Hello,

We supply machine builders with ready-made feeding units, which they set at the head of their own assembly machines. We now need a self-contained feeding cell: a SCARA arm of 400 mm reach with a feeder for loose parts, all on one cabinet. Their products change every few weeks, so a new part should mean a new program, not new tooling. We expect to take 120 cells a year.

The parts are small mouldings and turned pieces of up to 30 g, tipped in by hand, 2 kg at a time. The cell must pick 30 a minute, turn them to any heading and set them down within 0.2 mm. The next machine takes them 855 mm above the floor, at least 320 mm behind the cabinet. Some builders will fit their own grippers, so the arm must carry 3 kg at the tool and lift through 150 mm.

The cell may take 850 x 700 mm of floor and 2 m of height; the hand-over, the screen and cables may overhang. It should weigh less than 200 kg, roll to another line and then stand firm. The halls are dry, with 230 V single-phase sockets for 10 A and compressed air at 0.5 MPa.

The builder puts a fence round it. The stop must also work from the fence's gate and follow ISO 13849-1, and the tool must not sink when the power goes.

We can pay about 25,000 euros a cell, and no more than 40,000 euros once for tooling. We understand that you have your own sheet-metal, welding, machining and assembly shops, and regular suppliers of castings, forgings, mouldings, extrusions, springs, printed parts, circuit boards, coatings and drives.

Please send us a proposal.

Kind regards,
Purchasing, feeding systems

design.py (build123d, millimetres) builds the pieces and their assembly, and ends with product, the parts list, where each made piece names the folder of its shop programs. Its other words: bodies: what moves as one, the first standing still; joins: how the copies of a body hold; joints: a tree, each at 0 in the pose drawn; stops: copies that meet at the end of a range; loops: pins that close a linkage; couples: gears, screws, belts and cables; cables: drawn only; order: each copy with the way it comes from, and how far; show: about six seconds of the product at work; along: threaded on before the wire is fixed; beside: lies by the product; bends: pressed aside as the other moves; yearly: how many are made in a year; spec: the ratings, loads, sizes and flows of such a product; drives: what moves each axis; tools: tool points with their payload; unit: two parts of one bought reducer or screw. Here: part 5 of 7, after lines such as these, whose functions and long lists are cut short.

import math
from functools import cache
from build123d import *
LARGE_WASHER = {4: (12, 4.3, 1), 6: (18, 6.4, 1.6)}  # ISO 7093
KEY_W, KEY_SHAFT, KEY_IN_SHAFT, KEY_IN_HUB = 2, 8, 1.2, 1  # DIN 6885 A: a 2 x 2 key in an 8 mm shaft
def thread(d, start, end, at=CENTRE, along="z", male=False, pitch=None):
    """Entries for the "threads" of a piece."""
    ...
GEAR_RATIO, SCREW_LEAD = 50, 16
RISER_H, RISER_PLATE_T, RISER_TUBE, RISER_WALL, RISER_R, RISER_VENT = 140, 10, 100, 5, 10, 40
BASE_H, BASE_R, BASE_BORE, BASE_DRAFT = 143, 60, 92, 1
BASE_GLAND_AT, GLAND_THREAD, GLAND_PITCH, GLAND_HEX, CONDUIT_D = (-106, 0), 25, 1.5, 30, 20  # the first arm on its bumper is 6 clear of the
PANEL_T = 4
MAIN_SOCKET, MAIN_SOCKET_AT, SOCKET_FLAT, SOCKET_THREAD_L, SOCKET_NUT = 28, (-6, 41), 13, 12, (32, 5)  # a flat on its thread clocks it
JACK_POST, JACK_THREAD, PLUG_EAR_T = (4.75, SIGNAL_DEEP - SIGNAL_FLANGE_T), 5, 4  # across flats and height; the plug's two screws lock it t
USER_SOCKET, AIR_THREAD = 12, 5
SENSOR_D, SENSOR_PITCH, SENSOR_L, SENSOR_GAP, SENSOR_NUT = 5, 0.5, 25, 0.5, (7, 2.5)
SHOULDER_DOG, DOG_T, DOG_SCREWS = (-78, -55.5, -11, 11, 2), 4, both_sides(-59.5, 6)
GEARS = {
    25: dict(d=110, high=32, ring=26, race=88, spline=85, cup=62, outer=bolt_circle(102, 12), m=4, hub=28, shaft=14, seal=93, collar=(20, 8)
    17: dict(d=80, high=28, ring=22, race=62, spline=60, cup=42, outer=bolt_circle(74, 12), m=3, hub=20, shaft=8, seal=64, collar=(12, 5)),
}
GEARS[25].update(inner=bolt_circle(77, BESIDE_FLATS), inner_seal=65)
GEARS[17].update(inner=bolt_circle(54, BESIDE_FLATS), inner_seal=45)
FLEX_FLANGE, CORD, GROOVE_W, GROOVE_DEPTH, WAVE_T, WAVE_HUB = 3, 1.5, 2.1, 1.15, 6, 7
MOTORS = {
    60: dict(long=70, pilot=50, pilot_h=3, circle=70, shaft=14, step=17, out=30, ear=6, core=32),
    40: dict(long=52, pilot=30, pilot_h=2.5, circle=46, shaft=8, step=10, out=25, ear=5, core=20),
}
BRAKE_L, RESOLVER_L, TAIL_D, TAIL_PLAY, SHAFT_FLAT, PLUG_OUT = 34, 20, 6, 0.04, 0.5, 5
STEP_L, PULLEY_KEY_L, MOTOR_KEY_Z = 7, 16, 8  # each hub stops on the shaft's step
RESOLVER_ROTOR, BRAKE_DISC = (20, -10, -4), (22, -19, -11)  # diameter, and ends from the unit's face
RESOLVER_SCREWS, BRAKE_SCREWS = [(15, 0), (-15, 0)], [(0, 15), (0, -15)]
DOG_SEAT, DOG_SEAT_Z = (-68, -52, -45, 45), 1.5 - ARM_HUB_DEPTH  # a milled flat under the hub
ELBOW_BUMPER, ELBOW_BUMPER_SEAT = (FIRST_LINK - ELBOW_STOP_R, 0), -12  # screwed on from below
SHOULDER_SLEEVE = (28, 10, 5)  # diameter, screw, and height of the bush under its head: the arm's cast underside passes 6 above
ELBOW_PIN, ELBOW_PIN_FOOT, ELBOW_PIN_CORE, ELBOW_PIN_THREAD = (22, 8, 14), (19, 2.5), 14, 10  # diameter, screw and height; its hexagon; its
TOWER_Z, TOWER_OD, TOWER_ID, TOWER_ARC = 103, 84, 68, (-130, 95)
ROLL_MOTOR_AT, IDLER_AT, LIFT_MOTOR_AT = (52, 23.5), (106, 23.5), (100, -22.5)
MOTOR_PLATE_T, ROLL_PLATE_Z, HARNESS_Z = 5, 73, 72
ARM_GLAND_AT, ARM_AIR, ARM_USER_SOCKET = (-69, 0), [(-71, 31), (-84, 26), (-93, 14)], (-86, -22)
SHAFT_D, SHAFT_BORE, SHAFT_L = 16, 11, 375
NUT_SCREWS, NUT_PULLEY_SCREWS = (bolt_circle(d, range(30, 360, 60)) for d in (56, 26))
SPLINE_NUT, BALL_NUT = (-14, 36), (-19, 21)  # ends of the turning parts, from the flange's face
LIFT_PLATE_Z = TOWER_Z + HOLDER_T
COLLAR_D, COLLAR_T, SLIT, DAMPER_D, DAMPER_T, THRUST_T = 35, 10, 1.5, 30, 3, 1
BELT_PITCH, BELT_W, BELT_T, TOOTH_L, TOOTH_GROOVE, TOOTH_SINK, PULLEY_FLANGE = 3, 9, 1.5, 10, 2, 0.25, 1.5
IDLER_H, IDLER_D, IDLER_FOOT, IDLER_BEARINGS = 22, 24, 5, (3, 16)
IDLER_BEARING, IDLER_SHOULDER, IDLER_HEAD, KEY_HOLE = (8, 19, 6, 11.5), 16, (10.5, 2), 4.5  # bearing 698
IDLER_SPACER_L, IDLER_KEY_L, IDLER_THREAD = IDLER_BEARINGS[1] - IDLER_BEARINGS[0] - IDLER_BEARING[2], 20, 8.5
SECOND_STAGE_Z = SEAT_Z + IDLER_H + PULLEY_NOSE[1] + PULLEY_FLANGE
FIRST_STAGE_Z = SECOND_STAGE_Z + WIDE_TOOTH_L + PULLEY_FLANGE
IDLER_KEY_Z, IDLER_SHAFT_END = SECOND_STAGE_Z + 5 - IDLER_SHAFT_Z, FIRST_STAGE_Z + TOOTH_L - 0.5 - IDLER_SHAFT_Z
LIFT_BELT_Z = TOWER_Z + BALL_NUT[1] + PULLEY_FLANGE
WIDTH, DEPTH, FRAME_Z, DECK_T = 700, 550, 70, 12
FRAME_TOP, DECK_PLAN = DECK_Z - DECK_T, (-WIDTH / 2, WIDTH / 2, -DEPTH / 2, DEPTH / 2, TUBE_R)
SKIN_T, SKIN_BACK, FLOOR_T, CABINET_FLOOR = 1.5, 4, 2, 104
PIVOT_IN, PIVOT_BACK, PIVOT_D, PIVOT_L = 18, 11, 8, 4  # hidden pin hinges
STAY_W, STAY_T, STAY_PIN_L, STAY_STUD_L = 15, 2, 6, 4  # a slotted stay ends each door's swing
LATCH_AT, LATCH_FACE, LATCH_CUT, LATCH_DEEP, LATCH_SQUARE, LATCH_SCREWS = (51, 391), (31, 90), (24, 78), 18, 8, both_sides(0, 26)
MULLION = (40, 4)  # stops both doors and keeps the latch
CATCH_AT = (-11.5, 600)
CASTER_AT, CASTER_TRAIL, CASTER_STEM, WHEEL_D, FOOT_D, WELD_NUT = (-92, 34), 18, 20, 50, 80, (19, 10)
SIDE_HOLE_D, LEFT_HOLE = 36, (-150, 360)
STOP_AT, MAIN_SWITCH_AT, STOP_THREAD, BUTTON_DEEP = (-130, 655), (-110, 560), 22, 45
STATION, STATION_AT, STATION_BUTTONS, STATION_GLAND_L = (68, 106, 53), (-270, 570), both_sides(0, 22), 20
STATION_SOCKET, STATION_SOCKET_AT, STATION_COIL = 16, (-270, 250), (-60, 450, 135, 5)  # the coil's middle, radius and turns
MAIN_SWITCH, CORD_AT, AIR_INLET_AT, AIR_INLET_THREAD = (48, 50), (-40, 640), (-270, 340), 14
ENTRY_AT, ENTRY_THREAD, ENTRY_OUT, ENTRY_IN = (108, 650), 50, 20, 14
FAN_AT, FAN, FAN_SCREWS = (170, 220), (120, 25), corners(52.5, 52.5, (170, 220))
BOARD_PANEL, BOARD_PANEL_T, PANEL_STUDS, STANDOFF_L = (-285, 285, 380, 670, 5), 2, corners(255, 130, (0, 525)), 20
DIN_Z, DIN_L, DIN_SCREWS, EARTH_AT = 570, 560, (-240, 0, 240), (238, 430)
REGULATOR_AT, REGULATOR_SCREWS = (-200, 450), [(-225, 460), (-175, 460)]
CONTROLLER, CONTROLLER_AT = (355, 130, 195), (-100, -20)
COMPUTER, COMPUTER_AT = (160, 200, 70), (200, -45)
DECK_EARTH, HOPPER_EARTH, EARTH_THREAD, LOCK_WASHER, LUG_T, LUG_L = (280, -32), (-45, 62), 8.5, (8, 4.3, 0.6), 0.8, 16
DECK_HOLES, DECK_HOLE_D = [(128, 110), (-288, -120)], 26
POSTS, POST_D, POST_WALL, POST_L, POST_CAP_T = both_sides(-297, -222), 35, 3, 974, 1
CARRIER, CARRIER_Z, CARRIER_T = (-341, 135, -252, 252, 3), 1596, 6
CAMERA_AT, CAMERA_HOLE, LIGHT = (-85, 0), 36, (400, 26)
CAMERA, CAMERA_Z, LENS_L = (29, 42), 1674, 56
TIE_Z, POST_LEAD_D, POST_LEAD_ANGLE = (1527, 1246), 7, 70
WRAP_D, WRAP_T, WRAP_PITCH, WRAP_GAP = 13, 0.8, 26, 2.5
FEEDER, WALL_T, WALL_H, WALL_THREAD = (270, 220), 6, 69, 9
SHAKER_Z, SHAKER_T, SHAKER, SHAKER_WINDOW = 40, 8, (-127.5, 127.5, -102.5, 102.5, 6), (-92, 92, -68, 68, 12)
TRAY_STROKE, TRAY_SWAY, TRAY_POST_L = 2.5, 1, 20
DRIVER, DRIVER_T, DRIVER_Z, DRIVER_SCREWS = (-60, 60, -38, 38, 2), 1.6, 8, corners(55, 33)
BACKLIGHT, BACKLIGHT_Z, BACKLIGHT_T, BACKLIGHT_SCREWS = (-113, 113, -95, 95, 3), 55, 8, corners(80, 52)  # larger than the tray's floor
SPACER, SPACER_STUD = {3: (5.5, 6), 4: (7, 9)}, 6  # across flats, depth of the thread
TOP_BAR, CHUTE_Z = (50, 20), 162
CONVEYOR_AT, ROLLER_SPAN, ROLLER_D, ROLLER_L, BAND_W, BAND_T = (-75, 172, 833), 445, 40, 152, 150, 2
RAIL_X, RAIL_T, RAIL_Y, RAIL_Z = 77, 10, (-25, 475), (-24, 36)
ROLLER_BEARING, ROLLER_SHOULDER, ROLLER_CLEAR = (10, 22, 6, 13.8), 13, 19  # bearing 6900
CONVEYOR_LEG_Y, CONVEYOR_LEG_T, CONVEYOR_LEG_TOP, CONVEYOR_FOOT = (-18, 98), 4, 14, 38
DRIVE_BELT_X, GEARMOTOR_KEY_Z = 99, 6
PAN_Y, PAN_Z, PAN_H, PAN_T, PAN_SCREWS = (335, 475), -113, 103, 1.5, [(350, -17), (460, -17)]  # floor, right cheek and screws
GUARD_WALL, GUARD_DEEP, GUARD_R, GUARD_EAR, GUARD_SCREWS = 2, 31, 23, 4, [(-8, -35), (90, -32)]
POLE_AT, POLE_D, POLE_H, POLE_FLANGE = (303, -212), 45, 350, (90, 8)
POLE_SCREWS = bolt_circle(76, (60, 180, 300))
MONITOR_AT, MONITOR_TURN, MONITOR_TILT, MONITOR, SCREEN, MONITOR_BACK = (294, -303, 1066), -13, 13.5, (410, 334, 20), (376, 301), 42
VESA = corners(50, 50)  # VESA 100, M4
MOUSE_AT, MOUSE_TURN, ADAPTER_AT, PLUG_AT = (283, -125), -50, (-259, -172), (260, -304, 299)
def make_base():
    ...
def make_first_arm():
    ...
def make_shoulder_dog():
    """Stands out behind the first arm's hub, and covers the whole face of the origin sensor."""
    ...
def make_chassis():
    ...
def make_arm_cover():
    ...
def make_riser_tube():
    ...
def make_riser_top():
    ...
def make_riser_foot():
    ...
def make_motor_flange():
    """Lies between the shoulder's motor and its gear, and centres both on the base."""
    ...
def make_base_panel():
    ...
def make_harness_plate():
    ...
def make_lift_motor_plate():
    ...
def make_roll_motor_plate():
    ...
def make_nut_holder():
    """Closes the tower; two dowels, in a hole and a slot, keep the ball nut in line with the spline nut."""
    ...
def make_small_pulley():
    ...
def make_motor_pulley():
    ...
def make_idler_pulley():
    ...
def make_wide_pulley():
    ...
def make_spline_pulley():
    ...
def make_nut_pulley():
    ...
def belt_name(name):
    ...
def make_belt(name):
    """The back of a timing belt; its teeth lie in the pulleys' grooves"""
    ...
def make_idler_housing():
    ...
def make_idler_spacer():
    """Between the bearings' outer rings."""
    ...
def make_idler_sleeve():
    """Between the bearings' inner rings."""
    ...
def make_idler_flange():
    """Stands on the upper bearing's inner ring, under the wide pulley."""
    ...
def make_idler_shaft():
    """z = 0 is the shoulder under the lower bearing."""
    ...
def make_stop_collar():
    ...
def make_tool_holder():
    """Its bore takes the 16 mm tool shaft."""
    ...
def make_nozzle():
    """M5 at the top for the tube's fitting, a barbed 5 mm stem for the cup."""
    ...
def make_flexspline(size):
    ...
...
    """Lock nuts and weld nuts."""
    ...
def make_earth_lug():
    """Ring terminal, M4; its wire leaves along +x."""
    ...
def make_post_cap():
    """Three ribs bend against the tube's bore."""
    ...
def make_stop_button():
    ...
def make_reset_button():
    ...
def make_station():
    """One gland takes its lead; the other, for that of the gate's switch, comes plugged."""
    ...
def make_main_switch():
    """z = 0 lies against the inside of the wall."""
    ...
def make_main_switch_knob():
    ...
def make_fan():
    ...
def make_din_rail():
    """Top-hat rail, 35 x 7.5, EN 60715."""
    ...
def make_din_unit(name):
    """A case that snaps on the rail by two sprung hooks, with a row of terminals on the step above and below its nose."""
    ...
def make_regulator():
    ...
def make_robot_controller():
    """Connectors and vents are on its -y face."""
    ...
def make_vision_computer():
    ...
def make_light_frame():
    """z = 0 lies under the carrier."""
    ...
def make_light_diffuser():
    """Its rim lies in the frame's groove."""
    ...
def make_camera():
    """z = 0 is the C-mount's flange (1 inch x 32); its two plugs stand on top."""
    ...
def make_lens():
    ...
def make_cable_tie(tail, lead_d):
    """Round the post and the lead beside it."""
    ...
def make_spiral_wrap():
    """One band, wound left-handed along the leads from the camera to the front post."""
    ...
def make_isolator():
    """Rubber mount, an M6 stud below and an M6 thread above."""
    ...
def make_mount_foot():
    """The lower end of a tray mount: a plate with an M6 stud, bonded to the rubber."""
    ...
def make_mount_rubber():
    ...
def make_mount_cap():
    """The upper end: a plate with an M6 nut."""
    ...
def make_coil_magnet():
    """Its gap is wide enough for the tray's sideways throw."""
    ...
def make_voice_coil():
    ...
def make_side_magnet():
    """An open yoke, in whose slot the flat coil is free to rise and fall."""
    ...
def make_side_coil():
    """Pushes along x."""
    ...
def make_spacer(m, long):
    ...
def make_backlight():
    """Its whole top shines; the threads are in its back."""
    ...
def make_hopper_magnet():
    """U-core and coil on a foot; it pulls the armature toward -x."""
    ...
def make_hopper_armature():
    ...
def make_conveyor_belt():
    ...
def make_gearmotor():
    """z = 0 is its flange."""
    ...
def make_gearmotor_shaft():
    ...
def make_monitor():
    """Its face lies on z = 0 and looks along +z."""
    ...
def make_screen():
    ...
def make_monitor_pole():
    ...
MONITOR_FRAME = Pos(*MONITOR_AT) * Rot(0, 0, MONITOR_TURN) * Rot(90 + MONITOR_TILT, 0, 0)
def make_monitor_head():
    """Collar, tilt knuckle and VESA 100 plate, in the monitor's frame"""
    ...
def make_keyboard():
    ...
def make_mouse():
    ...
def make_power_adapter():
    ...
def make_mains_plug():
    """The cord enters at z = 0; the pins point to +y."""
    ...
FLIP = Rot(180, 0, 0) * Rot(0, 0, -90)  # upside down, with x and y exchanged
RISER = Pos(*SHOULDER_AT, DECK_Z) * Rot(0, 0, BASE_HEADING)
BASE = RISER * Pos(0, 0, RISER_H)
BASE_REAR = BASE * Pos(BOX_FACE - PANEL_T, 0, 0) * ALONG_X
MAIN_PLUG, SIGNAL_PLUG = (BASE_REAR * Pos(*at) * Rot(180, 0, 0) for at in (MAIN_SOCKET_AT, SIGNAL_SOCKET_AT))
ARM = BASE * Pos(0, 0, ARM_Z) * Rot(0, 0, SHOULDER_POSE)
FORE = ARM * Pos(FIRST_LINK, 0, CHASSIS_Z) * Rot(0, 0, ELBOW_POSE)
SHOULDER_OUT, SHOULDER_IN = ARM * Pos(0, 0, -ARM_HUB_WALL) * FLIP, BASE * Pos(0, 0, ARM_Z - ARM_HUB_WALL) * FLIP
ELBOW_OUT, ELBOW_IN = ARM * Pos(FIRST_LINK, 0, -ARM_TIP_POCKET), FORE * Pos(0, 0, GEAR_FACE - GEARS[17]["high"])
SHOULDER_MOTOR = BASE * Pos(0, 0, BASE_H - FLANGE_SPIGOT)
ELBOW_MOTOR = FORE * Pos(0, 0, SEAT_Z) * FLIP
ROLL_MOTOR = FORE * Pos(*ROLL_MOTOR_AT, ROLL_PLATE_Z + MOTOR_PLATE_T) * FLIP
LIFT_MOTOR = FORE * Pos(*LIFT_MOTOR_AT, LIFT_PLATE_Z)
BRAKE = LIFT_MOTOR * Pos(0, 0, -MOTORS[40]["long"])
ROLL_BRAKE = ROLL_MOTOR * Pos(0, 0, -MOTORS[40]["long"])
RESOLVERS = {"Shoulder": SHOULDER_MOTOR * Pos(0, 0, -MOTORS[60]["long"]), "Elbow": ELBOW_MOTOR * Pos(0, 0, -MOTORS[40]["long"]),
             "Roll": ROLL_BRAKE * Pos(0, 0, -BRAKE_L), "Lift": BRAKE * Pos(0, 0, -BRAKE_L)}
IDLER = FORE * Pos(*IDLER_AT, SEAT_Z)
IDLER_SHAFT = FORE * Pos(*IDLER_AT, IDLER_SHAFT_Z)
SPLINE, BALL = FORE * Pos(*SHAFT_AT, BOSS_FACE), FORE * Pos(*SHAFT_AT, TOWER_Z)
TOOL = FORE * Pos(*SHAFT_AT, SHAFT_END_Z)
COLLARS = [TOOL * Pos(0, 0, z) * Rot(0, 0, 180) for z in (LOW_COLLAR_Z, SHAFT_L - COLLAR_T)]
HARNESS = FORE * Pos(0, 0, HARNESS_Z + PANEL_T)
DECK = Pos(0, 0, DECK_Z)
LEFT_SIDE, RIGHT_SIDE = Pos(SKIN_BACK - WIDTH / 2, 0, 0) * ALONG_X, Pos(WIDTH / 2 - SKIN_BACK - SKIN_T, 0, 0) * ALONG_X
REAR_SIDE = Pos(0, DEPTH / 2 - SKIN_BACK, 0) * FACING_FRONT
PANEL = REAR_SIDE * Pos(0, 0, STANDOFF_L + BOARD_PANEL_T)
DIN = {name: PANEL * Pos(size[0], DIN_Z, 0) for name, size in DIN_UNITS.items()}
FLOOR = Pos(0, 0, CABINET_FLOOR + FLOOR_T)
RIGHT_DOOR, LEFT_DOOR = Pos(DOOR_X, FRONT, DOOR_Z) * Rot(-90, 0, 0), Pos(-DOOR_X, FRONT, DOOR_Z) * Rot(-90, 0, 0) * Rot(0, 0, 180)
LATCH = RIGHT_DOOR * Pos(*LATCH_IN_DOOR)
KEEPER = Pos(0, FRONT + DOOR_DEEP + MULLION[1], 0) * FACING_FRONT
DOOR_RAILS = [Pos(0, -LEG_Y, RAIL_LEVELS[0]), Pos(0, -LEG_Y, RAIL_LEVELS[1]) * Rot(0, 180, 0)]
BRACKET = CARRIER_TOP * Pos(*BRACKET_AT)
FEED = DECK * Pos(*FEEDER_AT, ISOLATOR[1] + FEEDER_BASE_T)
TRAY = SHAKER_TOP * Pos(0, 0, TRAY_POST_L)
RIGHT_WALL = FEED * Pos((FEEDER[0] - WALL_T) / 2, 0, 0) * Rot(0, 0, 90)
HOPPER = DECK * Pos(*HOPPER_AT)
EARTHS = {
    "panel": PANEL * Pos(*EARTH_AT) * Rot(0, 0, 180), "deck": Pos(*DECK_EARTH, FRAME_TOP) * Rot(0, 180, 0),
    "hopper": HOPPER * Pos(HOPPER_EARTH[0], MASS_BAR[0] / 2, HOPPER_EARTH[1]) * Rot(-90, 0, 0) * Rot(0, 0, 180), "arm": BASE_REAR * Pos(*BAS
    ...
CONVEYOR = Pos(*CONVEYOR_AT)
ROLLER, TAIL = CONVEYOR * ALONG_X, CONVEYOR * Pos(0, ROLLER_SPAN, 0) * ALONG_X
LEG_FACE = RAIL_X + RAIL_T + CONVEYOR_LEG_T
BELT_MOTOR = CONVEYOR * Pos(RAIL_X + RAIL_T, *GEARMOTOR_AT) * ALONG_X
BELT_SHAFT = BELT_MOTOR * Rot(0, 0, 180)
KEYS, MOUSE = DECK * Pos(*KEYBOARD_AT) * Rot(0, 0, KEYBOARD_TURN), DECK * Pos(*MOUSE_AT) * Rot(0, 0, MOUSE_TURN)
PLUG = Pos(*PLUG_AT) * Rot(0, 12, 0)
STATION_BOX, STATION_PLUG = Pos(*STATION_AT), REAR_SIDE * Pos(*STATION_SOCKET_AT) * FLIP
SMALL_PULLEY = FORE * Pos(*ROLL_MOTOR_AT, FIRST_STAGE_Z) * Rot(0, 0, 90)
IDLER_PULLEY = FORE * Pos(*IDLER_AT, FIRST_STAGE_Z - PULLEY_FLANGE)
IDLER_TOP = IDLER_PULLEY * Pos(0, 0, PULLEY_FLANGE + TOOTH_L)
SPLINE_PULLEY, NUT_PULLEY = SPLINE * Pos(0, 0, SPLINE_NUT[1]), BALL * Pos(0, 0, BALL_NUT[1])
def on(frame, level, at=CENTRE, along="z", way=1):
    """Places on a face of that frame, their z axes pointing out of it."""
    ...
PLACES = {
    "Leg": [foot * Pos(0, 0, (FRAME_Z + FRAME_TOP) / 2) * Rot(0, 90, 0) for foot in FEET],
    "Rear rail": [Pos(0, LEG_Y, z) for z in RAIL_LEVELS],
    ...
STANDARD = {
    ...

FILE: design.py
    "Guard screw": ("ISO4762 M4x8", on(ROLLER, LEG_FACE + GUARD_EAR, GUARD_SCREWS)),
    "Pan screw": ("ISO7380 M4x8", [place for side in (-1, 1) for place in on(CONVEYOR, side * PAN_X, PAN_SCREWS, "x", side)]),
    "Conveyor foot screw": ("ISO4762 M6x12", on(DECK, CONVEYOR_LEG_T, CONVEYOR_BOLTS)),
    "Pole screw": ("ISO4762 M6x16", on(DECK * Pos(*POLE_AT), POLE_FLANGE[1], POLE_SCREWS)),
    "Monitor screw": ("ISO4762 M4x10", on(MONITOR_FRAME, -MONITOR_BACK - 3, VESA, way=-1)),
}
PLACES.update({name: places for name, (_, places) in STANDARD.items()})


def copies(name, piece=None):
    """The piece, or the standard part of that name, at each of its places."""
    return [place * (piece or make_screw(STANDARD[name][0])) for place in PLACES[name]]


if __name__ == "__main__":
    seal_z = GROOVE_DEPTH / 2
    belt_z = (TOOTH_L - BELT_W) / 2
    assembly = Compound(children=[
        *copies("Leg", make_leg()),  # Leg
        DOOR_RAILS[0] * make_door_sill(),  # Door sill-1
        DOOR_RAILS[1] * make_door_rail(),  # Door rail-1
        *copies("Rear rail", make_rear_rail()),  # Rear rail
        *copies("Side rail", make_side_rail()),  # Side rail
        *copies("Deck rail", make_deck_rail()),  # Deck rail
        *copies("Corner plate", make_corner_plate()),  # Corner plate
        *copies("Weld nut", make_hex_nut(12, *WELD_NUT)),  # Weld nut
        LEFT_SIDE * make_left_sheet(),  # Left sheet-1
        RIGHT_SIDE * make_right_sheet(),  # Right sheet-1
        REAR_SIDE * make_rear_sheet(),  # Rear sheet-1
        Pos(0, 0, CABINET_FLOOR) * make_floor_sheet(),  # Floor sheet-1
        KEEPER * make_mullion(),  # Mullion-1
        LEFT_DOOR * make_left_door(),  # Left door-1
        RIGHT_DOOR * make_right_door(),  # Right door-1
        LATCH * make_latch(),  # Latch-1
        LATCH * make_latch_spindle(),  # Latch spindle-1

        LATCH * make_latch_tongue(),  # Latch tongue-1
        LATCH * make_latch_yoke(),  # Latch yoke-1
        KEEPER * Pos(*CATCH_AT, MULLION[1]) * make_door_magnet(),  # Door magnet-1
        *copies("Hinge pin", make_shoulder_screw(PIVOT_L)),  # Hinge pin
        *copies("Stay pin", make_shoulder_screw(STAY_PIN_L)),  # Stay pin
        *copies("Door stay", make_door_stay()),  # Door stay
        *copies("Hinge rivet nut", make_rivet_nut(6)),  # Hinge rivet nut
        *copies("Deck rivet nut", make_rivet_nut(8)),  # Deck rivet nut
        *copies("Foot pad", make_foot_pad()),  # Foot pad
        *copies("Foot stud", make_foot_stud()),  # Foot stud
        *copies("Caster fork", make_caster_fork()),  # Caster fork
        *copies("Caster wheel", make_caster_wheel()),  # Caster wheel
        Pos(0, 0, FRAME_TOP) * make_deck(),  # Deck-1
        *copies("Side grommet", make_grommet(SIDE_HOLE_D, SKIN_T, 10, blind=True)),  # Side grommet
        *copies("Deck grommet", make_grommet(DECK_HOLE_D, DECK_T, 2)),  # Deck grommet
        *copies("Cable gland", make_cable_gland()),  # Cable gland
        RIGHT_SIDE * Pos(*CORD_AT) * FLIP * make_hex_nut(16, 22, 5),  # Gland nut-1
        RIGHT_SIDE * Pos(*ENTRY_AT, SKIN_T) * make_entry_gland(),  # Entry gland-1
        RIGHT_SIDE * Pos(*ENTRY_AT) * FLIP * make_hex_nut(ENTRY_THREAD, 60, 7),  # Entry gland nut-1
        REAR_SIDE * Pos(*AIR_INLET_AT) * FLIP * make_air_inlet(),  # Air inlet-1
        REAR_SIDE * Pos(*AIR_INLET_AT, SKIN_T) * make_hex_nut(AIR_INLET_THREAD, 17, 4),  # Air inlet nut-1
        *copies("Stop button", make_stop_button()),  # Stop button
        RIGHT_SIDE * Pos(*STOP_AT) * FLIP * make_ring(STOP_THREAD + 7, STOP_THREAD, 6),  # Button nut-1
        STATION_BOX * make_station(),  # Gate station-1
        STATION_BOX * Pos(*STATION_BUTTONS[1], STATION[2]) * make_reset_button(),  # Reset button-1
        STATION_PLUG * make_socket(STATION_SOCKET),  # Station socket-1
        REAR_SIDE * Pos(*STATION_SOCKET_AT, SKIN_T) * make_hex_nut(STATION_SOCKET, 19, 4),  # Station socket nut-1
        RIGHT_SIDE * Pos(*MAIN_SWITCH_AT) * make_main_switch(),  # Main switch-1
        RIGHT_SIDE * Pos(*MAIN_SWITCH_AT, SKIN_T) * make_main_switch_knob(),  # Main switch knob-1
        REAR_SIDE * Pos(*FAN_AT, SKIN_T) * make_fan(),  # Fan-1
        PANEL * Pos(0, 0, -BOARD_PANEL_T) * make_electrical_panel(),  # Electrical panel-1
        PANEL * Pos(0, DIN_Z) * make_din_rail(),  # Mounting rail-1
        DIN["Breaker"] * make_din_unit("Breaker"),  # Breaker-1
        DIN["Terminal block"] * make_din_unit("Terminal block"),  # Terminal block-1
        *copies("Contactor", make_din_unit("Contactor-1")),  # Contactor
        DIN["Safety relay"] * make_din_unit("Safety relay"),  # Safety relay-1
        DIN["Power supply"] * make_din_unit("Power supply"),  # Power supply-1
        DIN["Fuse terminals"] * make_din_unit("Fuse terminals"),  # Fuse terminals-1
        DIN["Hopper controller"] * make_din_unit("Hopper controller"),  # Hopper controller-1
        DIN["Belt driver"] * make_din_unit("Belt driver"),  # Belt driver-1
        DIN["Light dimmer"] * make_din_unit("Light dimmer"),  # Light dimmer-1
        DIN["Ethernet switch"] * make_din_unit("Ethernet switch"),  # Ethernet switch-1
        DIN["Vacuum unit"] * make_din_unit("Vacuum unit"),  # Vacuum unit-1
        *copies("Earth lock washer", make_ring(*LOCK_WASHER)),  # Earth lock washer
        *copies("Earth lug", make_earth_lug()),  # Earth lug
        PANEL * Pos(*REGULATOR_AT) * make_regulator(),  # Air regulator-1
        FLOOR * Pos(*CONTROLLER_AT) * make_robot_controller(),  # Robot controller-1
        FLOOR * Pos(*COMPUTER_AT) * make_vision_computer(),  # Vision computer-1
        RISER * make_riser_foot(),  # Riser foot-1
        RISER * Pos(0, 0, RISER_PLATE_T) * make_riser_tube(),  # Riser tube-1
        BASE * Pos(0, 0, -RISER_PLATE_T) * make_riser_top(),  # Riser top-1
        BASE * make_base(),  # Base-1
        BASE_REAR * make_base_panel(),  # Base panel-1
        MAIN_PLUG * make_main_socket(),  # Main socket-1
        BASE_REAR * Pos(*MAIN_SOCKET_AT, PANEL_T) * make_hex_nut(MAIN_SOCKET, *SOCKET_NUT),  # Main socket nut-1
        SIGNAL_PLUG * make_signal_socket(),  # Signal socket-1
        *copies("Jack post", make_jack_post()),  # Jack post
        SIGNAL_PLUG * make_signal_plug(),  # Signal plug-1
        *copies("User socket", make_socket(USER_SOCKET)),  # User socket
        *copies("Air fitting", make_air_fitting(6)),  # Air fitting
        HARNESS * Pos(*ARM_AIR[1]) * make_air_fitting(6),  # Red air fitting-1
        BASE * Pos(*BASE_GLAND_AT, BASE_H) * make_conduit_gland(),  # Base gland-1
        BASE * Pos(0, 0, BASE_H) * make_motor_flange(),  # Motor flange-1
        SHOULDER_MOTOR * make_stator(60),  # Shoulder stator-1
        SHOULDER_MOTOR * make_rotor(60),  # Shoulder rotor-1
        RESOLVERS["Shoulder"] * make_resolver(),  # Shoulder resolver-1
        RESOLVERS["Shoulder"] * make_tail_rotor(*RESOLVER_ROTOR),  # Shoulder resolver rotor-1
        SHOULDER_IN * make_wave_generator(25),  # Shoulder wave generator-1
        SHOULDER_IN * make_circular_spline(25),  # Shoulder circular spline-1
        SHOULDER_OUT * make_flexspline(25),  # Shoulder flexspline-1
        SHOULDER_OUT * make_cross_roller_ring(25),  # Shoulder cross-roller ring-1
        SHOULDER_IN * Pos(0, 0, GEARS[25]["high"] - seal_z) * make_o_ring(GEARS[25]["inner_seal"]),  # Shoulder motor O-ring-1
        SHOULDER_OUT * Pos(0, 0, seal_z) * make_o_ring(GEARS[25]["seal"]),  # Shoulder hub O-ring-1
        SHOULDER_MOTOR * Pos(0, 0, seal_z) * make_o_ring(MOTORS[60]["pilot"]),  # Shoulder pilot O-ring-1
        ARM * make_first_arm(),  # First arm-1
        ARM * Pos(0, 0, DOG_SEAT_Z - DOG_T) * make_shoulder_dog(),  # Shoulder dog-1
        *copies("Bumper", make_bumper(*SHOULDER_SLEEVE)),  # Bumper
        ARM * Pos(*ELBOW_BUMPER) * make_stop_pin(),  # Elbow bumper-1
        *copies("Origin sensor", make_sensor()),  # Origin sensor
        *copies("Sensor nut", make_hex_nut(SENSOR_D, *SENSOR_NUT)),  # Sensor nut
        ELBOW_OUT * make_flexspline(17),  # Elbow flexspline-1
        ELBOW_OUT * make_cross_roller_ring(17),  # Elbow cross-roller ring-1
        ELBOW_IN * make_circular_spline(17),  # Elbow circular spline-1
        ELBOW_IN * make_wave_generator(17),  # Elbow wave generator-1
        ELBOW_OUT * Pos(0, 0, seal_z) * make_o_ring(GEARS[17]["seal"]),  # Elbow arm O-ring-1
        ELBOW_IN * Pos(0, 0, GEARS[17]["high"] - seal_z) * make_o_ring(GEARS[17]["inner_seal"]),  # Elbow motor O-ring-1
        FORE * make_chassis(),  # Chassis-1
        ELBOW_MOTOR * make_stator(40),  # Elbow stator-1
        ELBOW_MOTOR * make_rotor(40),  # Elbow rotor-1
        RESOLVERS["Elbow"] * make_resolver(),  # Elbow resolver-1
        RESOLVERS["Elbow"] * make_tail_rotor(*RESOLVER_ROTOR),  # Elbow resolver rotor-1
        ROLL_MOTOR * make_stator(40),  # Roll stator-1
        ROLL_MOTOR * make_rotor(40, True, True),  # Roll rotor-1
        ROLL_BRAKE * make_brake(),  # Roll brake-1
        ROLL_BRAKE * make_tail_rotor(*BRAKE_DISC),  # Roll brake disc-1
        RESOLVERS["Roll"] * make_resolver(),  # Roll resolver-1
        RESOLVERS["Roll"] * make_tail_rotor(*RESOLVER_ROTOR),  # Roll resolver rotor-1
        LIFT_MOTOR * make_stator(40),  # Lift stator-1
        LIFT_MOTOR * make_rotor(40, True, True),  # Lift rotor-1
        BRAKE * make_brake(),  # Lift brake-1
        BRAKE * make_tail_rotor(*BRAKE_DISC),  # Brake disc-1
        RESOLVERS["Lift"] * make_resolver(),  # Lift resolver-1
        RESOLVERS["Lift"] * make_tail_rotor(*RESOLVER_ROTOR),  # Lift resolver rotor-1
        FORE * Pos(0, 0, ROLL_PLATE_Z) * make_roll_motor_plate(),  # Roll motor plate-1
        FORE * Pos(0, 0, LIFT_PLATE_Z) * make_lift_motor_plate(),  # Lift motor plate-1
        FORE * Pos(0, 0, TOWER_Z) * make_nut_holder(),  # Nut holder-1
        IDLER * make_idler_housing(),  # Idler housing-1
        *copies("Idler bearing outer ring", make_bearing_ring(IDLER_BEARING, True)),  # Idler bearing outer ring
        *copies("Idler bearing inner ring", make_bearing_ring(IDLER_BEARING, False)),  # Idler bearing inner ring
        IDLER * Pos(0, 0, IDLER_BEARINGS[0] + IDLER_BEARING[2]) * make_idler_spacer(),  # Idler spacer-1
        IDLER * Pos(0, 0, IDLER_BEARINGS[0] + IDLER_BEARING[2]) * make_idler_sleeve(),  # Idler sleeve-1
        IDLER_SHAFT * make_idler_shaft(),  # Idler shaft-1
        IDLER_SHAFT * Pos(0, 0, IDLER_KEY_Z) * make_key(IDLER_KEY_L),  # Idler key-1
        IDLER * Pos(0, 0, IDLER_H) * make_idler_flange(),  # Idler flange-1
        FORE * Pos(*IDLER_AT, SECOND_STAGE_Z) * make_wide_pulley(),  # Wide pulley-1
        IDLER_TOP * make_ring(*LARGE_WASHER[4]),  # Idler washer-1
        SMALL_PULLEY * make_small_pulley(),  # Small pulley-1
        *copies("Pulley key", make_key(PULLEY_KEY_L)),  # Pulley key
        *copies("Motor pulley", make_motor_pulley()),  # Motor pulley
        IDLER_PULLEY * make_idler_pulley(),  # Idler pulley-1
        SPLINE_PULLEY * make_spline_pulley(),  # Spline pulley-1
        NUT_PULLEY * make_nut_pulley(),  # Nut pulley-1
        FORE * Pos(0, 0, FIRST_STAGE_Z + belt_z) * make_belt("first"),  # First roll belt-1
        FORE * Pos(0, 0, SECOND_STAGE_Z + belt_z) * make_belt("second"),  # Second roll belt-1
        FORE * Pos(0, 0, LIFT_BELT_Z + belt_z) * make_belt("lift"),  # Lift belt-1
        *copies("Nut bearing", make_nut_bearing()),  # Nut bearing
        SPLINE * make_nut(SPLINE_NUT, True),  # Spline nut-1
        BALL * make_nut(BALL_NUT, False),  # Ball nut-1
        TOOL * make_shaft(),  # Spline shaft-1
        *copies("Stop collar", make_stop_collar()),  # Stop collar
        *copies("Damper", make_ring(DAMPER_D, SHAFT_D - 0.4, DAMPER_T)),  # Damper
        COLLARS[1] * Pos(0, 0, -DAMPER_T - THRUST_T) * make_ring(DAMPER_D, SHAFT_D - 0.08, THRUST_T),  # Thrust washer-1
        TOOL * make_tool_holder(),  # Tool holder-1
        TOOL * make_nozzle(),  # Nozzle-1
        TOOL * make_air_fitting(),  # Nozzle fitting-1
        TOOL * make_suction_cup(),  # Suction cup-1
        HARNESS * Pos(0, 0, -PANEL_T) * make_harness_plate(),  # Harness plate-1
        HARNESS * Pos(*ARM_GLAND_AT) * make_swivel_gland(),  # Arm gland-1
        HARNESS * Pos(*ARM_GLAND_AT, -PANEL_T) * FLIP * make_hex_nut(GLAND_THREAD, GLAND_HEX, 4),  # Arm gland nut-1
        FORE * make_arm_cover(),  # Arm cover-1
        *copies("Post", make_post()),  # Post
        *copies("Post cap", make_post_cap()),  # Post cap
        *copies("Post clamp", make_post_clamp()),  # Post clamp
        Pos(0, 0, CARRIER_Z) * make_light_carrier(),  # Light carrier-1
        Pos(*CAMERA_AT, CARRIER_Z) * make_light_frame(),  # Light frame-1
        Pos(*CAMERA_AT, CARRIER_Z) * make_light_diffuser(),  # Light diffuser-1
        BRACKET * make_camera_bracket(),  # Camera bracket-1
        Pos(*CAMERA_AT, CAMERA_Z) * make_camera(),  # Camera-1
        Pos(*CAMERA_AT, CAMERA_Z) * make_lens(),  # Lens-1
        Pos(*POSTS[0], TIE_Z[0]) * make_cable_tie(48, WRAP_D + 0.3),  # Upper cable tie-1
        Pos(*POSTS[0], TIE_Z[1]) * make_cable_tie(6, POST_LEAD_D),  # Lower cable tie-1
        Pos() * make_spiral_wrap(),  # Spiral wrap-1
        *copies("Isolator", make_isolator()),  # Isolator
        FEED * make_feeder_base(),  # Feeder base-1
        *copies("Feeder long wall", make_feeder_long_wall()),  # Feeder long wall
        FEED * Pos((WALL_T - FEEDER[0]) / 2, 0, 0) * Rot(0, 0, 90) * make_feeder_left_wall(),  # Feeder left wall-1
        RIGHT_WALL * make_feeder_right_wall(),  # Feeder right wall-1
        *copies("Tray mount", make_mount_rubber()),  # Tray mount
        *copies("Tray mount foot", make_mount_foot()),  # Tray mount foot
        *copies("Tray mount cap", make_mount_cap()),  # Tray mount cap
        *copies("Coil magnet", make_coil_magnet()),  # Coil magnet
        *copies("Voice coil", make_voice_coil()),  # Voice coil
        *copies("Side magnet", make_side_magnet()),  # Side magnet
        *copies("Side coil", make_side_coil()),  # Side coil
        *copies("Board spacer", make_spacer(3, DRIVER_Z)),  # Board spacer
        *copies("Backlight spacer", make_spacer(4, BACKLIGHT_Z)),  # Backlight spacer
        *copies("Tray post", make_spacer(4, TRAY_POST_L)),  # Tray post
        FEED * Pos(0, 0, DRIVER_Z) * make_coil_driver(),  # Coil driver board-1
        FEED * Pos(0, 0, BACKLIGHT_Z) * make_backlight(),  # Backlight-1
        FEED * Pos(0, 0, SHAKER_Z) * make_shaker_frame(),  # Shaker frame-1
        TRAY * make_tray(),  # Tray-1
        HOPPER * make_hopper_stand(),  # Hopper stand-1
        HOPPER * make_hopper_mass(),  # Hopper mass-1
        *copies("Counterweight", make_counterweight()),  # Counterweight
        HOPPER * make_hopper_magnet(),  # Hopper magnet-1
        HOPPER * make_hopper_armature(),  # Hopper armature-1
        HOPPER * make_hopper_top_bar(),  # Hopper top bar-1
        *copies("Leaf spring", make_leaf_spring()),  # Leaf spring
        *copies("Leaf shim", make_leaf_shim()),  # Leaf shim
        *copies("Leaf clamp", make_leaf_clamp()),  # Leaf clamp
        HOPPER * Pos(0, 0, CHUTE_Z) * make_chute(),  # Chute-1
        CONVEYOR * make_left_rail(),  # Left rail-1
        CONVEYOR * make_right_rail(),  # Right rail-1
        CONVEYOR * make_belt_bed(),  # Belt bed-1
        ROLLER * make_drive_roller(),  # Drive roller-1
        TAIL * make_tail_roller(),  # Tail roller-1
        TAIL * make_tail_axle(),  # Tail axle-1
        *copies("Take-up block", make_take_up_block()),  # Take-up block
        *copies("Axle washer", make_ring(*LARGE_WASHER[6])),  # Axle washer
        *copies("Roller bearing outer ring", make_bearing_ring(ROLLER_BEARING, True)),  # Roller bearing outer ring
        *copies("Roller bearing inner ring", make_bearing_ring(ROLLER_BEARING, False)),  # Roller bearing inner ring
        ROLLER * Pos(0, 0, -BAND_W / 2) * make_conveyor_belt(),  # Conveyor belt-1
        CONVEYOR * Pos(-RAIL_X - RAIL_T, 0, CONVEYOR_LEG_Z) * make_left_conveyor_leg(),  # Left conveyor leg-1
        CONVEYOR * Pos(RAIL_X + RAIL_T, 0, CONVEYOR_LEG_Z) * make_right_conveyor_leg(),  # Right conveyor leg-1
        BELT_MOTOR * make_gearmotor(),  # Gear motor-1
        BELT_SHAFT * make_gearmotor_shaft(),  # Gear motor shaft-1
        ROLLER * Pos(0, 0, DRIVE_BELT_X + belt_z) * make_belt("conveyor"),  # Drive belt-1
        ROLLER * Pos(0, 0, LEG_FACE) * make_belt_guard(),  # Belt guard-1
        CONVEYOR * Pos(0, 0, PAN_Z) * make_tail_pan(),  # Tail pan-1
        DECK * Pos(*POLE_AT) * make_monitor_pole(),  # Monitor pole-1
        MONITOR_FRAME * make_monitor_head(),  # Monitor head-1
        MONITOR_FRAME * make_monitor(),  # Monitor-1
        MONITOR_FRAME * make_screen(),  # Screen-1
        KEYS * make_keyboard(),  # Keyboard-1
        MOUSE * make_mouse(),  # Mouse-1
        DECK * Pos(*ADAPTER_AT) * make_power_adapter(),  # Camera adapter-1
        PLUG * make_mains_plug(),  # Mains plug-1
        *copies("Foot lock nut"),  # Foot lock nut
        *copies("Latch yoke screw"),  # Latch yoke screw
        *copies("Latch tongue screw"),  # Latch tongue screw
        *copies("Hinge washer"),  # Hinge washer
        *copies("Stay washer"),  # Stay washer
        *copies("Stay stud"),  # Stay stud
        *copies("Stay eye washer"),  # Stay eye washer
        *copies("Stay screw"),  # Stay screw
        *copies("Door earth stud"),  # Door earth stud
        *copies("Floor nut"),  # Floor nut
        *copies("Panel nut"),  # Panel nut
        *copies("Panel standoff"),  # Panel standoff
        *copies("Panel screw"),  # Panel screw
        *copies("Rail screw"),  # Rail screw
        *copies("Regulator screw"),  # Regulator screw
        *copies("Earth screw"),  # Earth screw
        *copies("Fan screw"),  # Fan screw
        *copies("Floor screw"),  # Floor screw
        *copies("Deck screw"),  # Deck screw
        *copies("Riser screw"),  # Riser screw
        *copies("Base dowel"),  # Base dowel
        *copies("Base bolt"),  # Base bolt
        *copies("Base panel screw"),  # Base panel screw
        *copies("Signal plug screw"),  # Signal plug screw
        *copies("Flange screw"),  # Flange screw
        *copies("Shoulder motor screw"),  # Shoulder motor screw
        *copies("Shoulder set screw"),  # Shoulder set screw
        *copies("Shoulder spline screw"),  # Shoulder spline screw
        *copies("Shoulder hub screw"),  # Shoulder hub screw
        *copies("Dog screw"),  # Dog screw
        *copies("Bumper screw"),  # Bumper screw
        *copies("Elbow bumper screw"),  # Elbow bumper screw
        *copies("Elbow gear washer"),  # Elbow gear washer
        *copies("Elbow gear screw"),  # Elbow gear screw
        *copies("Elbow motor screw"),  # Elbow motor screw
        *copies("Elbow set screw"),  # Elbow set screw
        *copies("Elbow spline screw"),  # Elbow spline screw
        *copies("Resolver screw"),  # Resolver screw
        *copies("Brake screw"),  # Brake screw
        *copies("Motor screw"),  # Motor screw
        *copies("Motor plate washer"),  # Motor plate washer
        *copies("Roll plate screw"),  # Roll plate screw
        *copies("Lift plate screw"),  # Lift plate screw
        *copies("Idler screw"),  # Idler screw
        *copies("Idler top screw"),  # Idler top screw
        *copies("Spline nut screw"),  # Spline nut screw
        *copies("Ball nut screw"),  # Ball nut screw
        *copies("Tower dowel"),  # Tower dowel
        *copies("Guide pin"),  # Guide pin
        *copies("Tower screw"),  # Tower screw
        *copies("Spline pulley screw"),  # Spline pulley screw
        *copies("Roll dog"),  # Roll dog
        *copies("Nut pulley screw"),  # Nut pulley screw
        *copies("Pulley set screw"),  # Pulley set screw
        *copies("Collar screw"),  # Collar screw
        *copies("Tool set screw"),  # Tool set screw
        *copies("Nozzle set screw"),  # Nozzle set screw
        *copies("Harness plate screw"),  # Harness plate screw
        *copies("Front cover screw"),  # Front cover screw
        *copies("Rear cover screw"),  # Rear cover screw
        *copies("Post foot screw"),  # Post foot screw
        *copies("Pinch screw"),  # Pinch screw
        *copies("Carrier bolt"),  # Carrier bolt
        *copies("Carrier nut"),  # Carrier nut
        *copies("Light screw"),  # Light screw
        *copies("Bracket washer"),  # Bracket washer
        *copies("Bracket screw"),  # Bracket screw
        *copies("Camera screw"),  # Camera screw
        *copies("Wall screw"),  # Wall screw
        *copies("Feeder base screw"),  # Feeder base screw
        *copies("Board screw"),  # Board screw
        *copies("Backlight screw"),  # Backlight screw
        *copies("Coil screw"),  # Coil screw
        *copies("Mount screw"),  # Mount screw
        *copies("Tray screw"),  # Tray screw
        *copies("Feeder foot screw"),  # Feeder foot screw
        *copies("Stand screw"),  # Stand screw
        *copies("Hopper foot screw"),  # Hopper foot screw
        *copies("Counterweight screw"),  # Counterweight screw
        *copies("Magnet screw"),  # Magnet screw
        *copies("Armature screw"),  # Armature screw

        *copies("Leaf screw"),  # Leaf screw
        *copies("Chute screw"),  # Chute screw
        *copies("Bed screw"),  # Bed screw
        *copies("Jack screw"),  # Jack screw
        *copies("Axle screw"),  # Axle screw
        *copies("Conveyor leg screw"),  # Conveyor leg screw
        *copies("Gear motor screw"),  # Gear motor screw
        *copies("Guard screw"),  # Guard screw
        *copies("Pan screw"),  # Pan screw
        *copies("Conveyor foot screw"),  # Conveyor foot screw
        *copies("Pole screw"),  # Pole screw
        *copies("Monitor screw"),  # Monitor screw
    ])


# ------------------------------------------------------------------ the product
UP, DOWN, LEFT, RIGHT, AHEAD, BEHIND = [0, 0, 1], [0, 0, -1], [-1, 0, 0], [1, 0, 0], [0, -1, 0], [0, 1, 0]


def every(*names):
    """All copies of each piece; a name with a number stands for that copy."""
    return [copy for name in names for copy in ([name] if name[-1].isdigit() else [f"{name}-{k + 1}" for k in range(len(PLACES.get(name, [0])))])]


def some(name, first, last):
    return [f"{name}-{k}" for k in range(first, last + 1)]


def spot(frame, x=0, y=0, z=0):
    return list((frame * Pos(x, y, z)).position)


def heading(frame, x=0, y=0, z=1):
    return list((frame * Pos(x, y, z)).position - frame.position)


def put(names, way=None, travel=60):
    step = {"put": [copy for name in names.split(", ") for copy in ([name] if name[0] == "@" else every(name))]}
    return step | {"from": way, "travel": travel} if way else step


def screw_in(name, first=1, last=None, travel=None, way=1):
    """Steps for copies that go in along their own axes, one step for each direction."""
    steps = {}
    length = float(STANDARD[name][0].partition("x")[2] or 10) if name in STANDARD else 25
    for k in range(first, (last or len(PLACES[name])) + 1):
        along = [round(v, 6) + 0.0 for v in heading(PLACES[name][k - 1], z=way)]
        steps.setdefault(tuple(along), {"put": [], "from": along, "travel": travel or length + 2})["put"].append(f"{name}-{k}")
    return list(steps.values())


def one_by_one(name):
    return [step for k in range(1, len(PLACES[name]) + 1) for step in screw_in(name, k, k)]


def group(name, *steps):
    return {"group": name, "steps": flat(*steps)}


def flat(*steps):
    return [step for item in steps for step in (item if isinstance(item, list) else [item])]


def laid_on(name):
    return {"put": every(name), "in_place": "wound"}


def keyed(k):
    return put(f"Pulley key-{k}", heading(PLACES["Pulley key"][k - 1], 1, 0, 0), 5)


def origin_sensor(k, way=1):
    return screw_in("Origin sensor", k, k, way=way) + screw_in("Sensor nut", k, k, way=way)


def earth_parts(stud):
    return [f"Earth {part}-{list(EARTHS).index(stud) + 1}" for part in ("lock washer", "lug", "screw")]


def into_door(*names, way=UP):
    """Down behind a door, and on to its flange or the rail beside it."""
    return [{"put": [copy], "path": [[25 * v for v in way], [0, 45, 0], [0, 0, 700]]} for copy in every(*names)]


def earth_stud(*studs):
    return [put(part, heading(EARTHS[stud]), 10) for stud in studs for part in earth_parts(stud)]


def servo(axis, frame, number):
    """A motor with its resolver, and the lift's and the roll's with a brake between the two."""
    rear = heading(frame, z=-1)
    names, first = {"Lift": ("Lift brake, Brake disc", 1), "Roll": ("Roll brake, Roll brake disc", 3)}.get(axis, ("", 0))
    brake = [put(names, rear), *screw_in("Brake screw", first, first + 1)] if names else []
    return group(f"{axis} motor", put(f"{axis} stator, {axis} rotor"), brake, put(f"{axis} resolver, {axis} resolver rotor", rear, 30),
                 screw_in("Resolver screw", 2 * number - 1, 2 * number))


def made(folder, material, finish, **more):
    return {"folder": folder, "material": material, "finish": finish, **more}


def bought(name, finish, grams, material="steel", **more):
    return {"bought": name, "finish": finish, "material": material, "grams": grams, **more}


def joined(how, first, *others):
    return [[a, b, how] for a in every(first) for b in every(*others)]


def paired(how, first, second):
    return [[a, b, how] for a, b in zip(first, second)]


def hinge(name, parent, frame, span=None, **more):
    return {"name": name, "type": "hinge", "on": parent, "moves": more.pop("moves", name), "at": spot(frame), "axis": more.pop("axis", UP),
            **({"range": span} if span else {}), **more}


ALUMINIUM, CAST, STEEL, SHEET, STAINLESS = "aluminium 6061-T6", "aluminium A356", "mild steel S235", "steel DC01", "stainless steel 304"
WHITE, GREY, SLATE, BLACK, BRIGHT = "#d6dada paint", "#b2b2ae paint", "#474b5a paint", "#18181a paint", "aluminium"
PLASTIC, RUBBER = "#16161a plastic", "black rubber"
GEAR_25, GEAR_17 = (f"strain wave reducer, size {size}, {GEAR_RATIO}:1, with cross-roller bearing" for size in (25, 17))
SCREW_SPLINE = f"ball screw spline {SHAFT_D} mm, lead {SCREW_LEAD}, with two bearing-mounted nuts, the spline nut's balls caged"
CAM_LATCH, CASTER, PANEL_LIGHT = "flush cam latch with key", "swivel caster 50 mm, 60 kg, M12 stem", "LED panel light 400 x 400 with a centre hole, 24 V 40 W"
GEAR_MOTOR = "brushless gear motor 42 mm, 24 V 25 W, 30:1"
RESOLVER, HOLDING_BRAKE = "resolver position encoder, 40 mm, with pilot", "spring-applied holding brake 24 V 6 W 0.32 N m, with pilot"
TRAY_MOUNT, VOICE_COIL, FLAT_COIL = "anti-vibration mount 25 x 40, 40 Shore A, M6", "voice coil actuator 40 mm, 24 V, 12 N", "flat voice coil actuator, 24 V, 12 N"
SERVO_200, SERVO_100 = "AC servo motor 200 V 200 W 0.64 N m, 60 mm flange, oil seal", "AC servo motor 200 V 100 W 0.32 N m, 40 mm flange, oil seal"


def stator(size, name, grams):
    return bought(name, BLACK, grams, threads=thread(3, -MOTORS[size]["long"], 8 - MOTORS[size]["long"], RESOLVER_SCREWS + BRAKE_SCREWS))


def spline_threads(size):
    g = GEARS[size]
    return thread(g["m"], g["high"], g["high"] - 13, g["inner"])


def wave_threads(size):
    g = GEARS[size]
    return [t for along in "xy" for t in thread(g["m"], g["hub"] / 2, g["shaft"] / 2, [(0, wave_set_z(size))], along)]


def air_fitting(finish, kind="panel fitting"):
    return bought(f"push-in {kind} M5 for 4 mm tube", finish, 3, "brass", threads=thread(AIR_THREAD, 0, -4, male=True))


def spacer(m, long):
    threads = thread(m, 0, -SPACER_STUD, male=True) + thread(m, long, long - SPACER[m][1])
    return bought(f"hexagon spacer M{m} x {long}, male and female", "brass", round(long * m * m / 45, 1), "brass", threads=threads)


def bumper(d, m, bush):
    return bought(f"stop sleeve {m} x {d} x {bush + m}, urethane 90 Shore A on a steel bush", PLASTIC, round(d * d * m / 400))


PIECES = {
    "Leg": made("leg", STEEL, WHITE), "Door sill": made("door_sill", STEEL, WHITE), "Door rail": made("door_rail", STEEL, WHITE),
    "Rear rail": made("rear_rail", STEEL, WHITE),
    "Side rail": made("side_rail", STEEL, WHITE), "Deck rail": made("deck_rail", STEEL, WHITE), "Corner plate": made("corner_plate", STEEL, WHITE),
    "Left sheet": made("left_sheet", SHEET, WHITE), "Right sheet": made("right_sheet", SHEET, WHITE), "Rear sheet": made("rear_sheet", SHEET, WHITE),
    "Floor sheet": made("floor_sheet", SHEET, WHITE), "Mullion": made("mullion", STEEL, WHITE),
    "Left door": made("left_door", SHEET, WHITE), "Right door": made("right_door", SHEET, WHITE), "Door stay": made("door_stay", STAINLESS, "stainless steel"),
    "Deck": made("deck", STEEL, "chrome"), "Electrical panel": made("electrical_panel", "galvanised steel DX51D", "zinc steel"),
    "Riser foot": made("riser_foot", STEEL, BLACK), "Riser tube": made("riser_tube", STEEL, BLACK), "Riser top": made("riser_top", STEEL, BLACK),
    "Base": made("base", CAST, GREY), "First arm": made("first_arm", CAST, GREY), "Chassis": made("chassis", CAST, GREY),
    "Arm cover": made("arm_cover", "ABS", "#a9a9a6 plastic"), "Motor flange": made("motor_flange", "steel C45", GREY),
    "Base panel": made("base_panel", STEEL, "zinc steel"), "Harness plate": made("harness_plate", STEEL, "zinc steel"),
    "Roll motor plate": made("roll_motor_plate", STEEL, "zinc steel"), "Lift motor plate": made("lift_motor_plate", STEEL, "zinc steel"),
    "Nut holder": made("nut_holder", ALUMINIUM, BRIGHT), "Idler housing": made("idler_housing", ALUMINIUM, BRIGHT),
    "Idler spacer": made("idler_spacer", ALUMINIUM, BRIGHT), "Idler shaft": made("idler_shaft", "steel C45", "steel"),
    "Idler sleeve": made("idler_sleeve", "steel C45", "steel"), "Idler flange": made("idler_flange", ALUMINIUM, BRIGHT), "Wide pulley": made("wide_pulley", ALUMINIUM, BRIGHT),
    "Small pulley": made("small_pulley", ALUMINIUM, BRIGHT), "Motor pulley": made("motor_pulley", ALUMINIUM, BRIGHT), "Idler pulley": made("idler_pulley", ALUMINIUM, BRIGHT),
    "Spline pulley": made("spline_pulley", ALUMINIUM, BRIGHT), "Nut pulley": made("nut_pulley", ALUMINIUM, BRIGHT),
    "Stop collar": made("stop_collar", "steel C45", "zinc steel"), "Tool holder": made("tool_holder", ALUMINIUM, BRIGHT), "Nozzle": made("nozzle", ALUMINIUM, BRIGHT),
    "Post": made("post", STEEL, "chrome"), "Post clamp": made("post_clamp", ALUMINIUM, BRIGHT),
    "Light carrier": made("light_carrier", ALUMINIUM, BRIGHT), "Camera bracket": made("camera_bracket", "aluminium 6063-T6", BRIGHT),
    "Feeder base": made("feeder_base", STEEL, "chrome"), "Feeder long wall": made("feeder_long_wall", ALUMINIUM, SLATE),
    "Feeder left wall": made("feeder_left_wall", ALUMINIUM, SLATE), "Feeder right wall": made("feeder_right_wall", ALUMINIUM, SLATE),
    "Shaker frame": made("shaker_frame", ALUMINIUM, BRIGHT), "Tray": made("tray", "acetal (POM)", "#eeeef4 plastic"),
    "Coil driver board": made("coil_driver_board", "FR4", "green plastic"),
    "Hopper stand": made("hopper_stand", ALUMINIUM, BRIGHT), "Hopper mass": made("hopper_mass", STEEL, "#33352c paint"),
    "Hopper top bar": made("hopper_top_bar", ALUMINIUM, BRIGHT), "Counterweight": made("counterweight", STEEL, "#33352c paint"),
    "Leaf spring": made("leaf_spring", "stainless spring steel 301", "stainless steel", flexible=True), "Leaf clamp": made("leaf_clamp", STEEL, "zinc steel"),
    "Leaf shim": made("leaf_shim", STAINLESS, "stainless steel"), "Chute": made("chute", STAINLESS, "stainless steel"),
    "Left rail": made("left_rail", ALUMINIUM, BRIGHT), "Right rail": made("right_rail", ALUMINIUM, BRIGHT), "Belt bed": made("belt_bed", ALUMINIUM, BRIGHT),
    "Drive roller": made("drive_roller", "steel C45", "zinc steel"), "Tail roller": made("tail_roller", ALUMINIUM, BRIGHT),
    "Tail axle": made("tail_axle", "stainless steel 303", "stainless steel"), "Take-up block": made("take_up_block", ALUMINIUM, BRIGHT),
    "Left conveyor leg": made("left_conveyor_leg", STEEL, "zinc steel"), "Right conveyor leg": made("right_conveyor_leg", STEEL, "zinc steel"),
    "Belt guard": made("belt_guard", "PA12", "#c8c8c8 plastic"), "Tail pan": made("tail_pan", "galvanised steel DX51D", "zinc steel"),
    "Shoulder dog": made("shoulder_dog", STEEL, "zinc steel"),
    # bought: the arm
    "Shoulder stator": stator(60, SERVO_200, 620), "Shoulder rotor": bought(SERVO_200, "steel", 260),
    **{f"{axis} stator": stator(40, SERVO_100, 270) for axis in ("Elbow", "Lift", "Roll")},
    **{f"{axis} rotor": bought(SERVO_100, "steel", 90) for axis in ("Elbow", "Lift", "Roll")},
    **{f"{axis} resolver": bought(RESOLVER, PLASTIC, 60) for axis in RESOLVERS}, **{f"{axis} resolver rotor": bought(RESOLVER, "steel", 12) for axis in RESOLVERS},
    **{f"{axis} brake": bought(HOLDING_BRAKE, "blackened steel", 200, threads=thread(3, -BRAKE_L, 8 - BRAKE_L, RESOLVER_SCREWS)) for axis in ("Lift", "Roll")},
    **{name: bought(HOLDING_BRAKE, "steel", 20) for name in ("Brake disc", "Roll brake disc")},
    "Origin sensor": bought("inductive proximity sensor M5, 24 V 10 mA", "stainless steel", 3, threads=thread(SENSOR_D, 0, SENSOR_L, male=True, pitch=SENSOR_PITCH)),
    "Sensor nut": bought("lock nut M5 x 0.5", "stainless steel", 0.5, threads=thread(SENSOR_D, 0, SENSOR_NUT[1], pitch=SENSOR_PITCH)),
    "Shoulder flexspline": bought(GEAR_25, "steel", 100), "Shoulder cross-roller ring": bought(GEAR_25, "blackened steel", 560,
        threads=thread(4, FLEX_FLANGE, FLEX_FLANGE + 12, GEARS[25]["outer"])),
    "Shoulder circular spline": bought(GEAR_25, "steel", 620, threads=spline_threads(25)), "Shoulder wave generator": bought(GEAR_25, "steel", 160, threads=wave_threads(25)),
    "Elbow flexspline": bought(GEAR_17, "steel", 50), "Elbow cross-roller ring": bought(GEAR_17, "blackened steel", 250),
    "Elbow circular spline": bought(GEAR_17, "steel", 260, threads=spline_threads(17)), "Elbow wave generator": bought(GEAR_17, "steel", 70, threads=wave_threads(17)),
    **{name: {"bought": f"ORING {GEARS[size][seal]}x{CORD}", "material": "rubber NBR"} for name, size,
       seal in (("Shoulder motor O-ring", 25, "inner_seal"), ("Shoulder hub O-ring", 25, "seal"), ("Elbow motor O-ring", 17, "inner_seal"), ("Elbow arm O-ring", 17, "seal"))},
    "Shoulder pilot O-ring": {"bought": f"ORING {MOTORS[60]['pilot']}x{CORD}", "material": "rubber NBR"},
    "Spline shaft": bought(SCREW_SPLINE, "steel", 300), "Nut bearing": bought(SCREW_SPLINE, "steel", 170),
    "Spline nut": bought(SCREW_SPLINE, "steel", 220, threads=thread(3, SPLINE_NUT[1], SPLINE_NUT[1] - 8, NUT_PULLEY_SCREWS)),
    "Ball nut": bought(SCREW_SPLINE, "steel", 210, threads=thread(3, BALL_NUT[1], BALL_NUT[1] - 8, NUT_PULLEY_SCREWS)),
    **{name: bought(belt_name(belt), RUBBER, 6, "rubber CR") for name, belt in (("First roll belt", "first"), ("Second roll belt", "second"), ("Lift belt", "lift"),
        ("Drive belt", "conveyor"))},
    **{f"{name} bearing {ring} ring": {"bought": f"BEARING {number}"} for name, number in (("Idler", 698), ("Roller", 6900)) for ring in ("inner", "outer")},
    "Damper": bought("urethane damper washer 16 x 30 x 3", RUBBER, 2, "TPU"), "Thrust washer": bought("PTFE thrust washer 16 x 30 x 1", "white plastic", 1, "PTFE"),
    "Bumper": bumper(*SHOULDER_SLEEVE),
    "Elbow bumper": bought("stop pin {0} x {2}, tapped M{1}, urethane 90 Shore A round a flat-topped steel core".format(*ELBOW_PIN), PLASTIC, 18,
                           threads=thread(ELBOW_PIN[1], 0, ELBOW_PIN_THREAD)),
    **{name: bought(f"parallel key DIN 6885 A {KEY_W} x {KEY_W} x {long}", "steel", 0.5) for name, long in (("Pulley key", PULLEY_KEY_L), ("Idler key", IDLER_KEY_L))},
    **{name: bought(f"large washer ISO 7093 M{m}", "zinc steel", m - 3) for name, m in (("Idler washer", 4), ("Axle washer", 6))},
    "Main socket": bought("keyed round power connector M28, 17 poles, 500 V 10 A", "nickel", 90, "brass", threads=thread(MAIN_SOCKET, 0, -SOCKET_THREAD_L, male=True, pitch=1)),
    "Main socket nut": bought("lock nut M28 x 1", "nickel", 10, "brass", threads=thread(MAIN_SOCKET, 0, SOCKET_NUT[1], pitch=1)),
    "Signal socket": bought("high-density D-sub connector, 44 poles, 60 V 3 A", "nickel", 12, "zinc"),
    "Signal plug": bought("high-density D-sub plug with hood, 44 poles, 60 V 3 A", "nickel", 33, "zinc"),
    "Jack post": bought("D-sub jack post M3", "nickel", 1, "brass", threads=thread(3, 0, -SPACER_STUD, male=True) + thread(3, JACK_POST[1], JACK_POST[1] - JACK_THREAD)),
    "User socket": bought("keyed round connector M12, 12 poles", PLASTIC, 14, "brass", threads=thread(USER_SOCKET, 0, -9, male=True, pitch=1)),
    "Air fitting": air_fitting(PLASTIC), "Red air fitting": air_fitting("#c8203a plastic"), "Nozzle fitting": air_fitting(PLASTIC, "fitting"),
    "Base gland": bought("conduit gland M25 with a split insert", PLASTIC, 14, "PA6", threads=thread(GLAND_THREAD, 0, -9, male=True, pitch=GLAND_PITCH)),
    "Arm gland": bought("swivel conduit gland M25 with a split insert", PLASTIC, 22, "PA6", threads=thread(GLAND_THREAD, 0, -9, male=True, pitch=GLAND_PITCH)),
    "Arm gland nut": bought("gland lock nut M25 x 1.5", "nickel", 6, "brass", threads=thread(GLAND_THREAD, 0, 4, pitch=GLAND_PITCH)),
    "Suction cup": bought("suction cup, 8 mm", "#e4e4e0 rubber", 1, "silicone"),
    # bought: cabinet and electrics
    "Latch": bought(CAM_LATCH, "chrome", 90, "zinc", threads=thread(4, LATCH_DEEP, LATCH_DEEP - 8, LATCH_SCREWS)),
    "Latch yoke": bought("clamping yoke for the latch", "zinc steel", 45),
    "Latch spindle": bought(CAM_LATCH, "chrome", 22, "zinc", threads=thread(5, LATCH_CAM_Z + 2.8, LATCH_CAM_Z - 7)),
    "Latch tongue": bought("latch cam 45 mm, 8 mm square", "zinc steel", 17),
    "Door magnet": bought("pot magnet 12 mm with M4 stud", "nickel", 15, threads=thread(4, 0, -4, male=True)),
    **{name: bought(f"shoulder screw {PIVOT_D} x {long}, M6", "steel", 8, threads=thread(6, 0, -9.5, male=True)) for name, long in (("Hinge pin", PIVOT_L), ("Stay pin", STAY_PIN_L))},
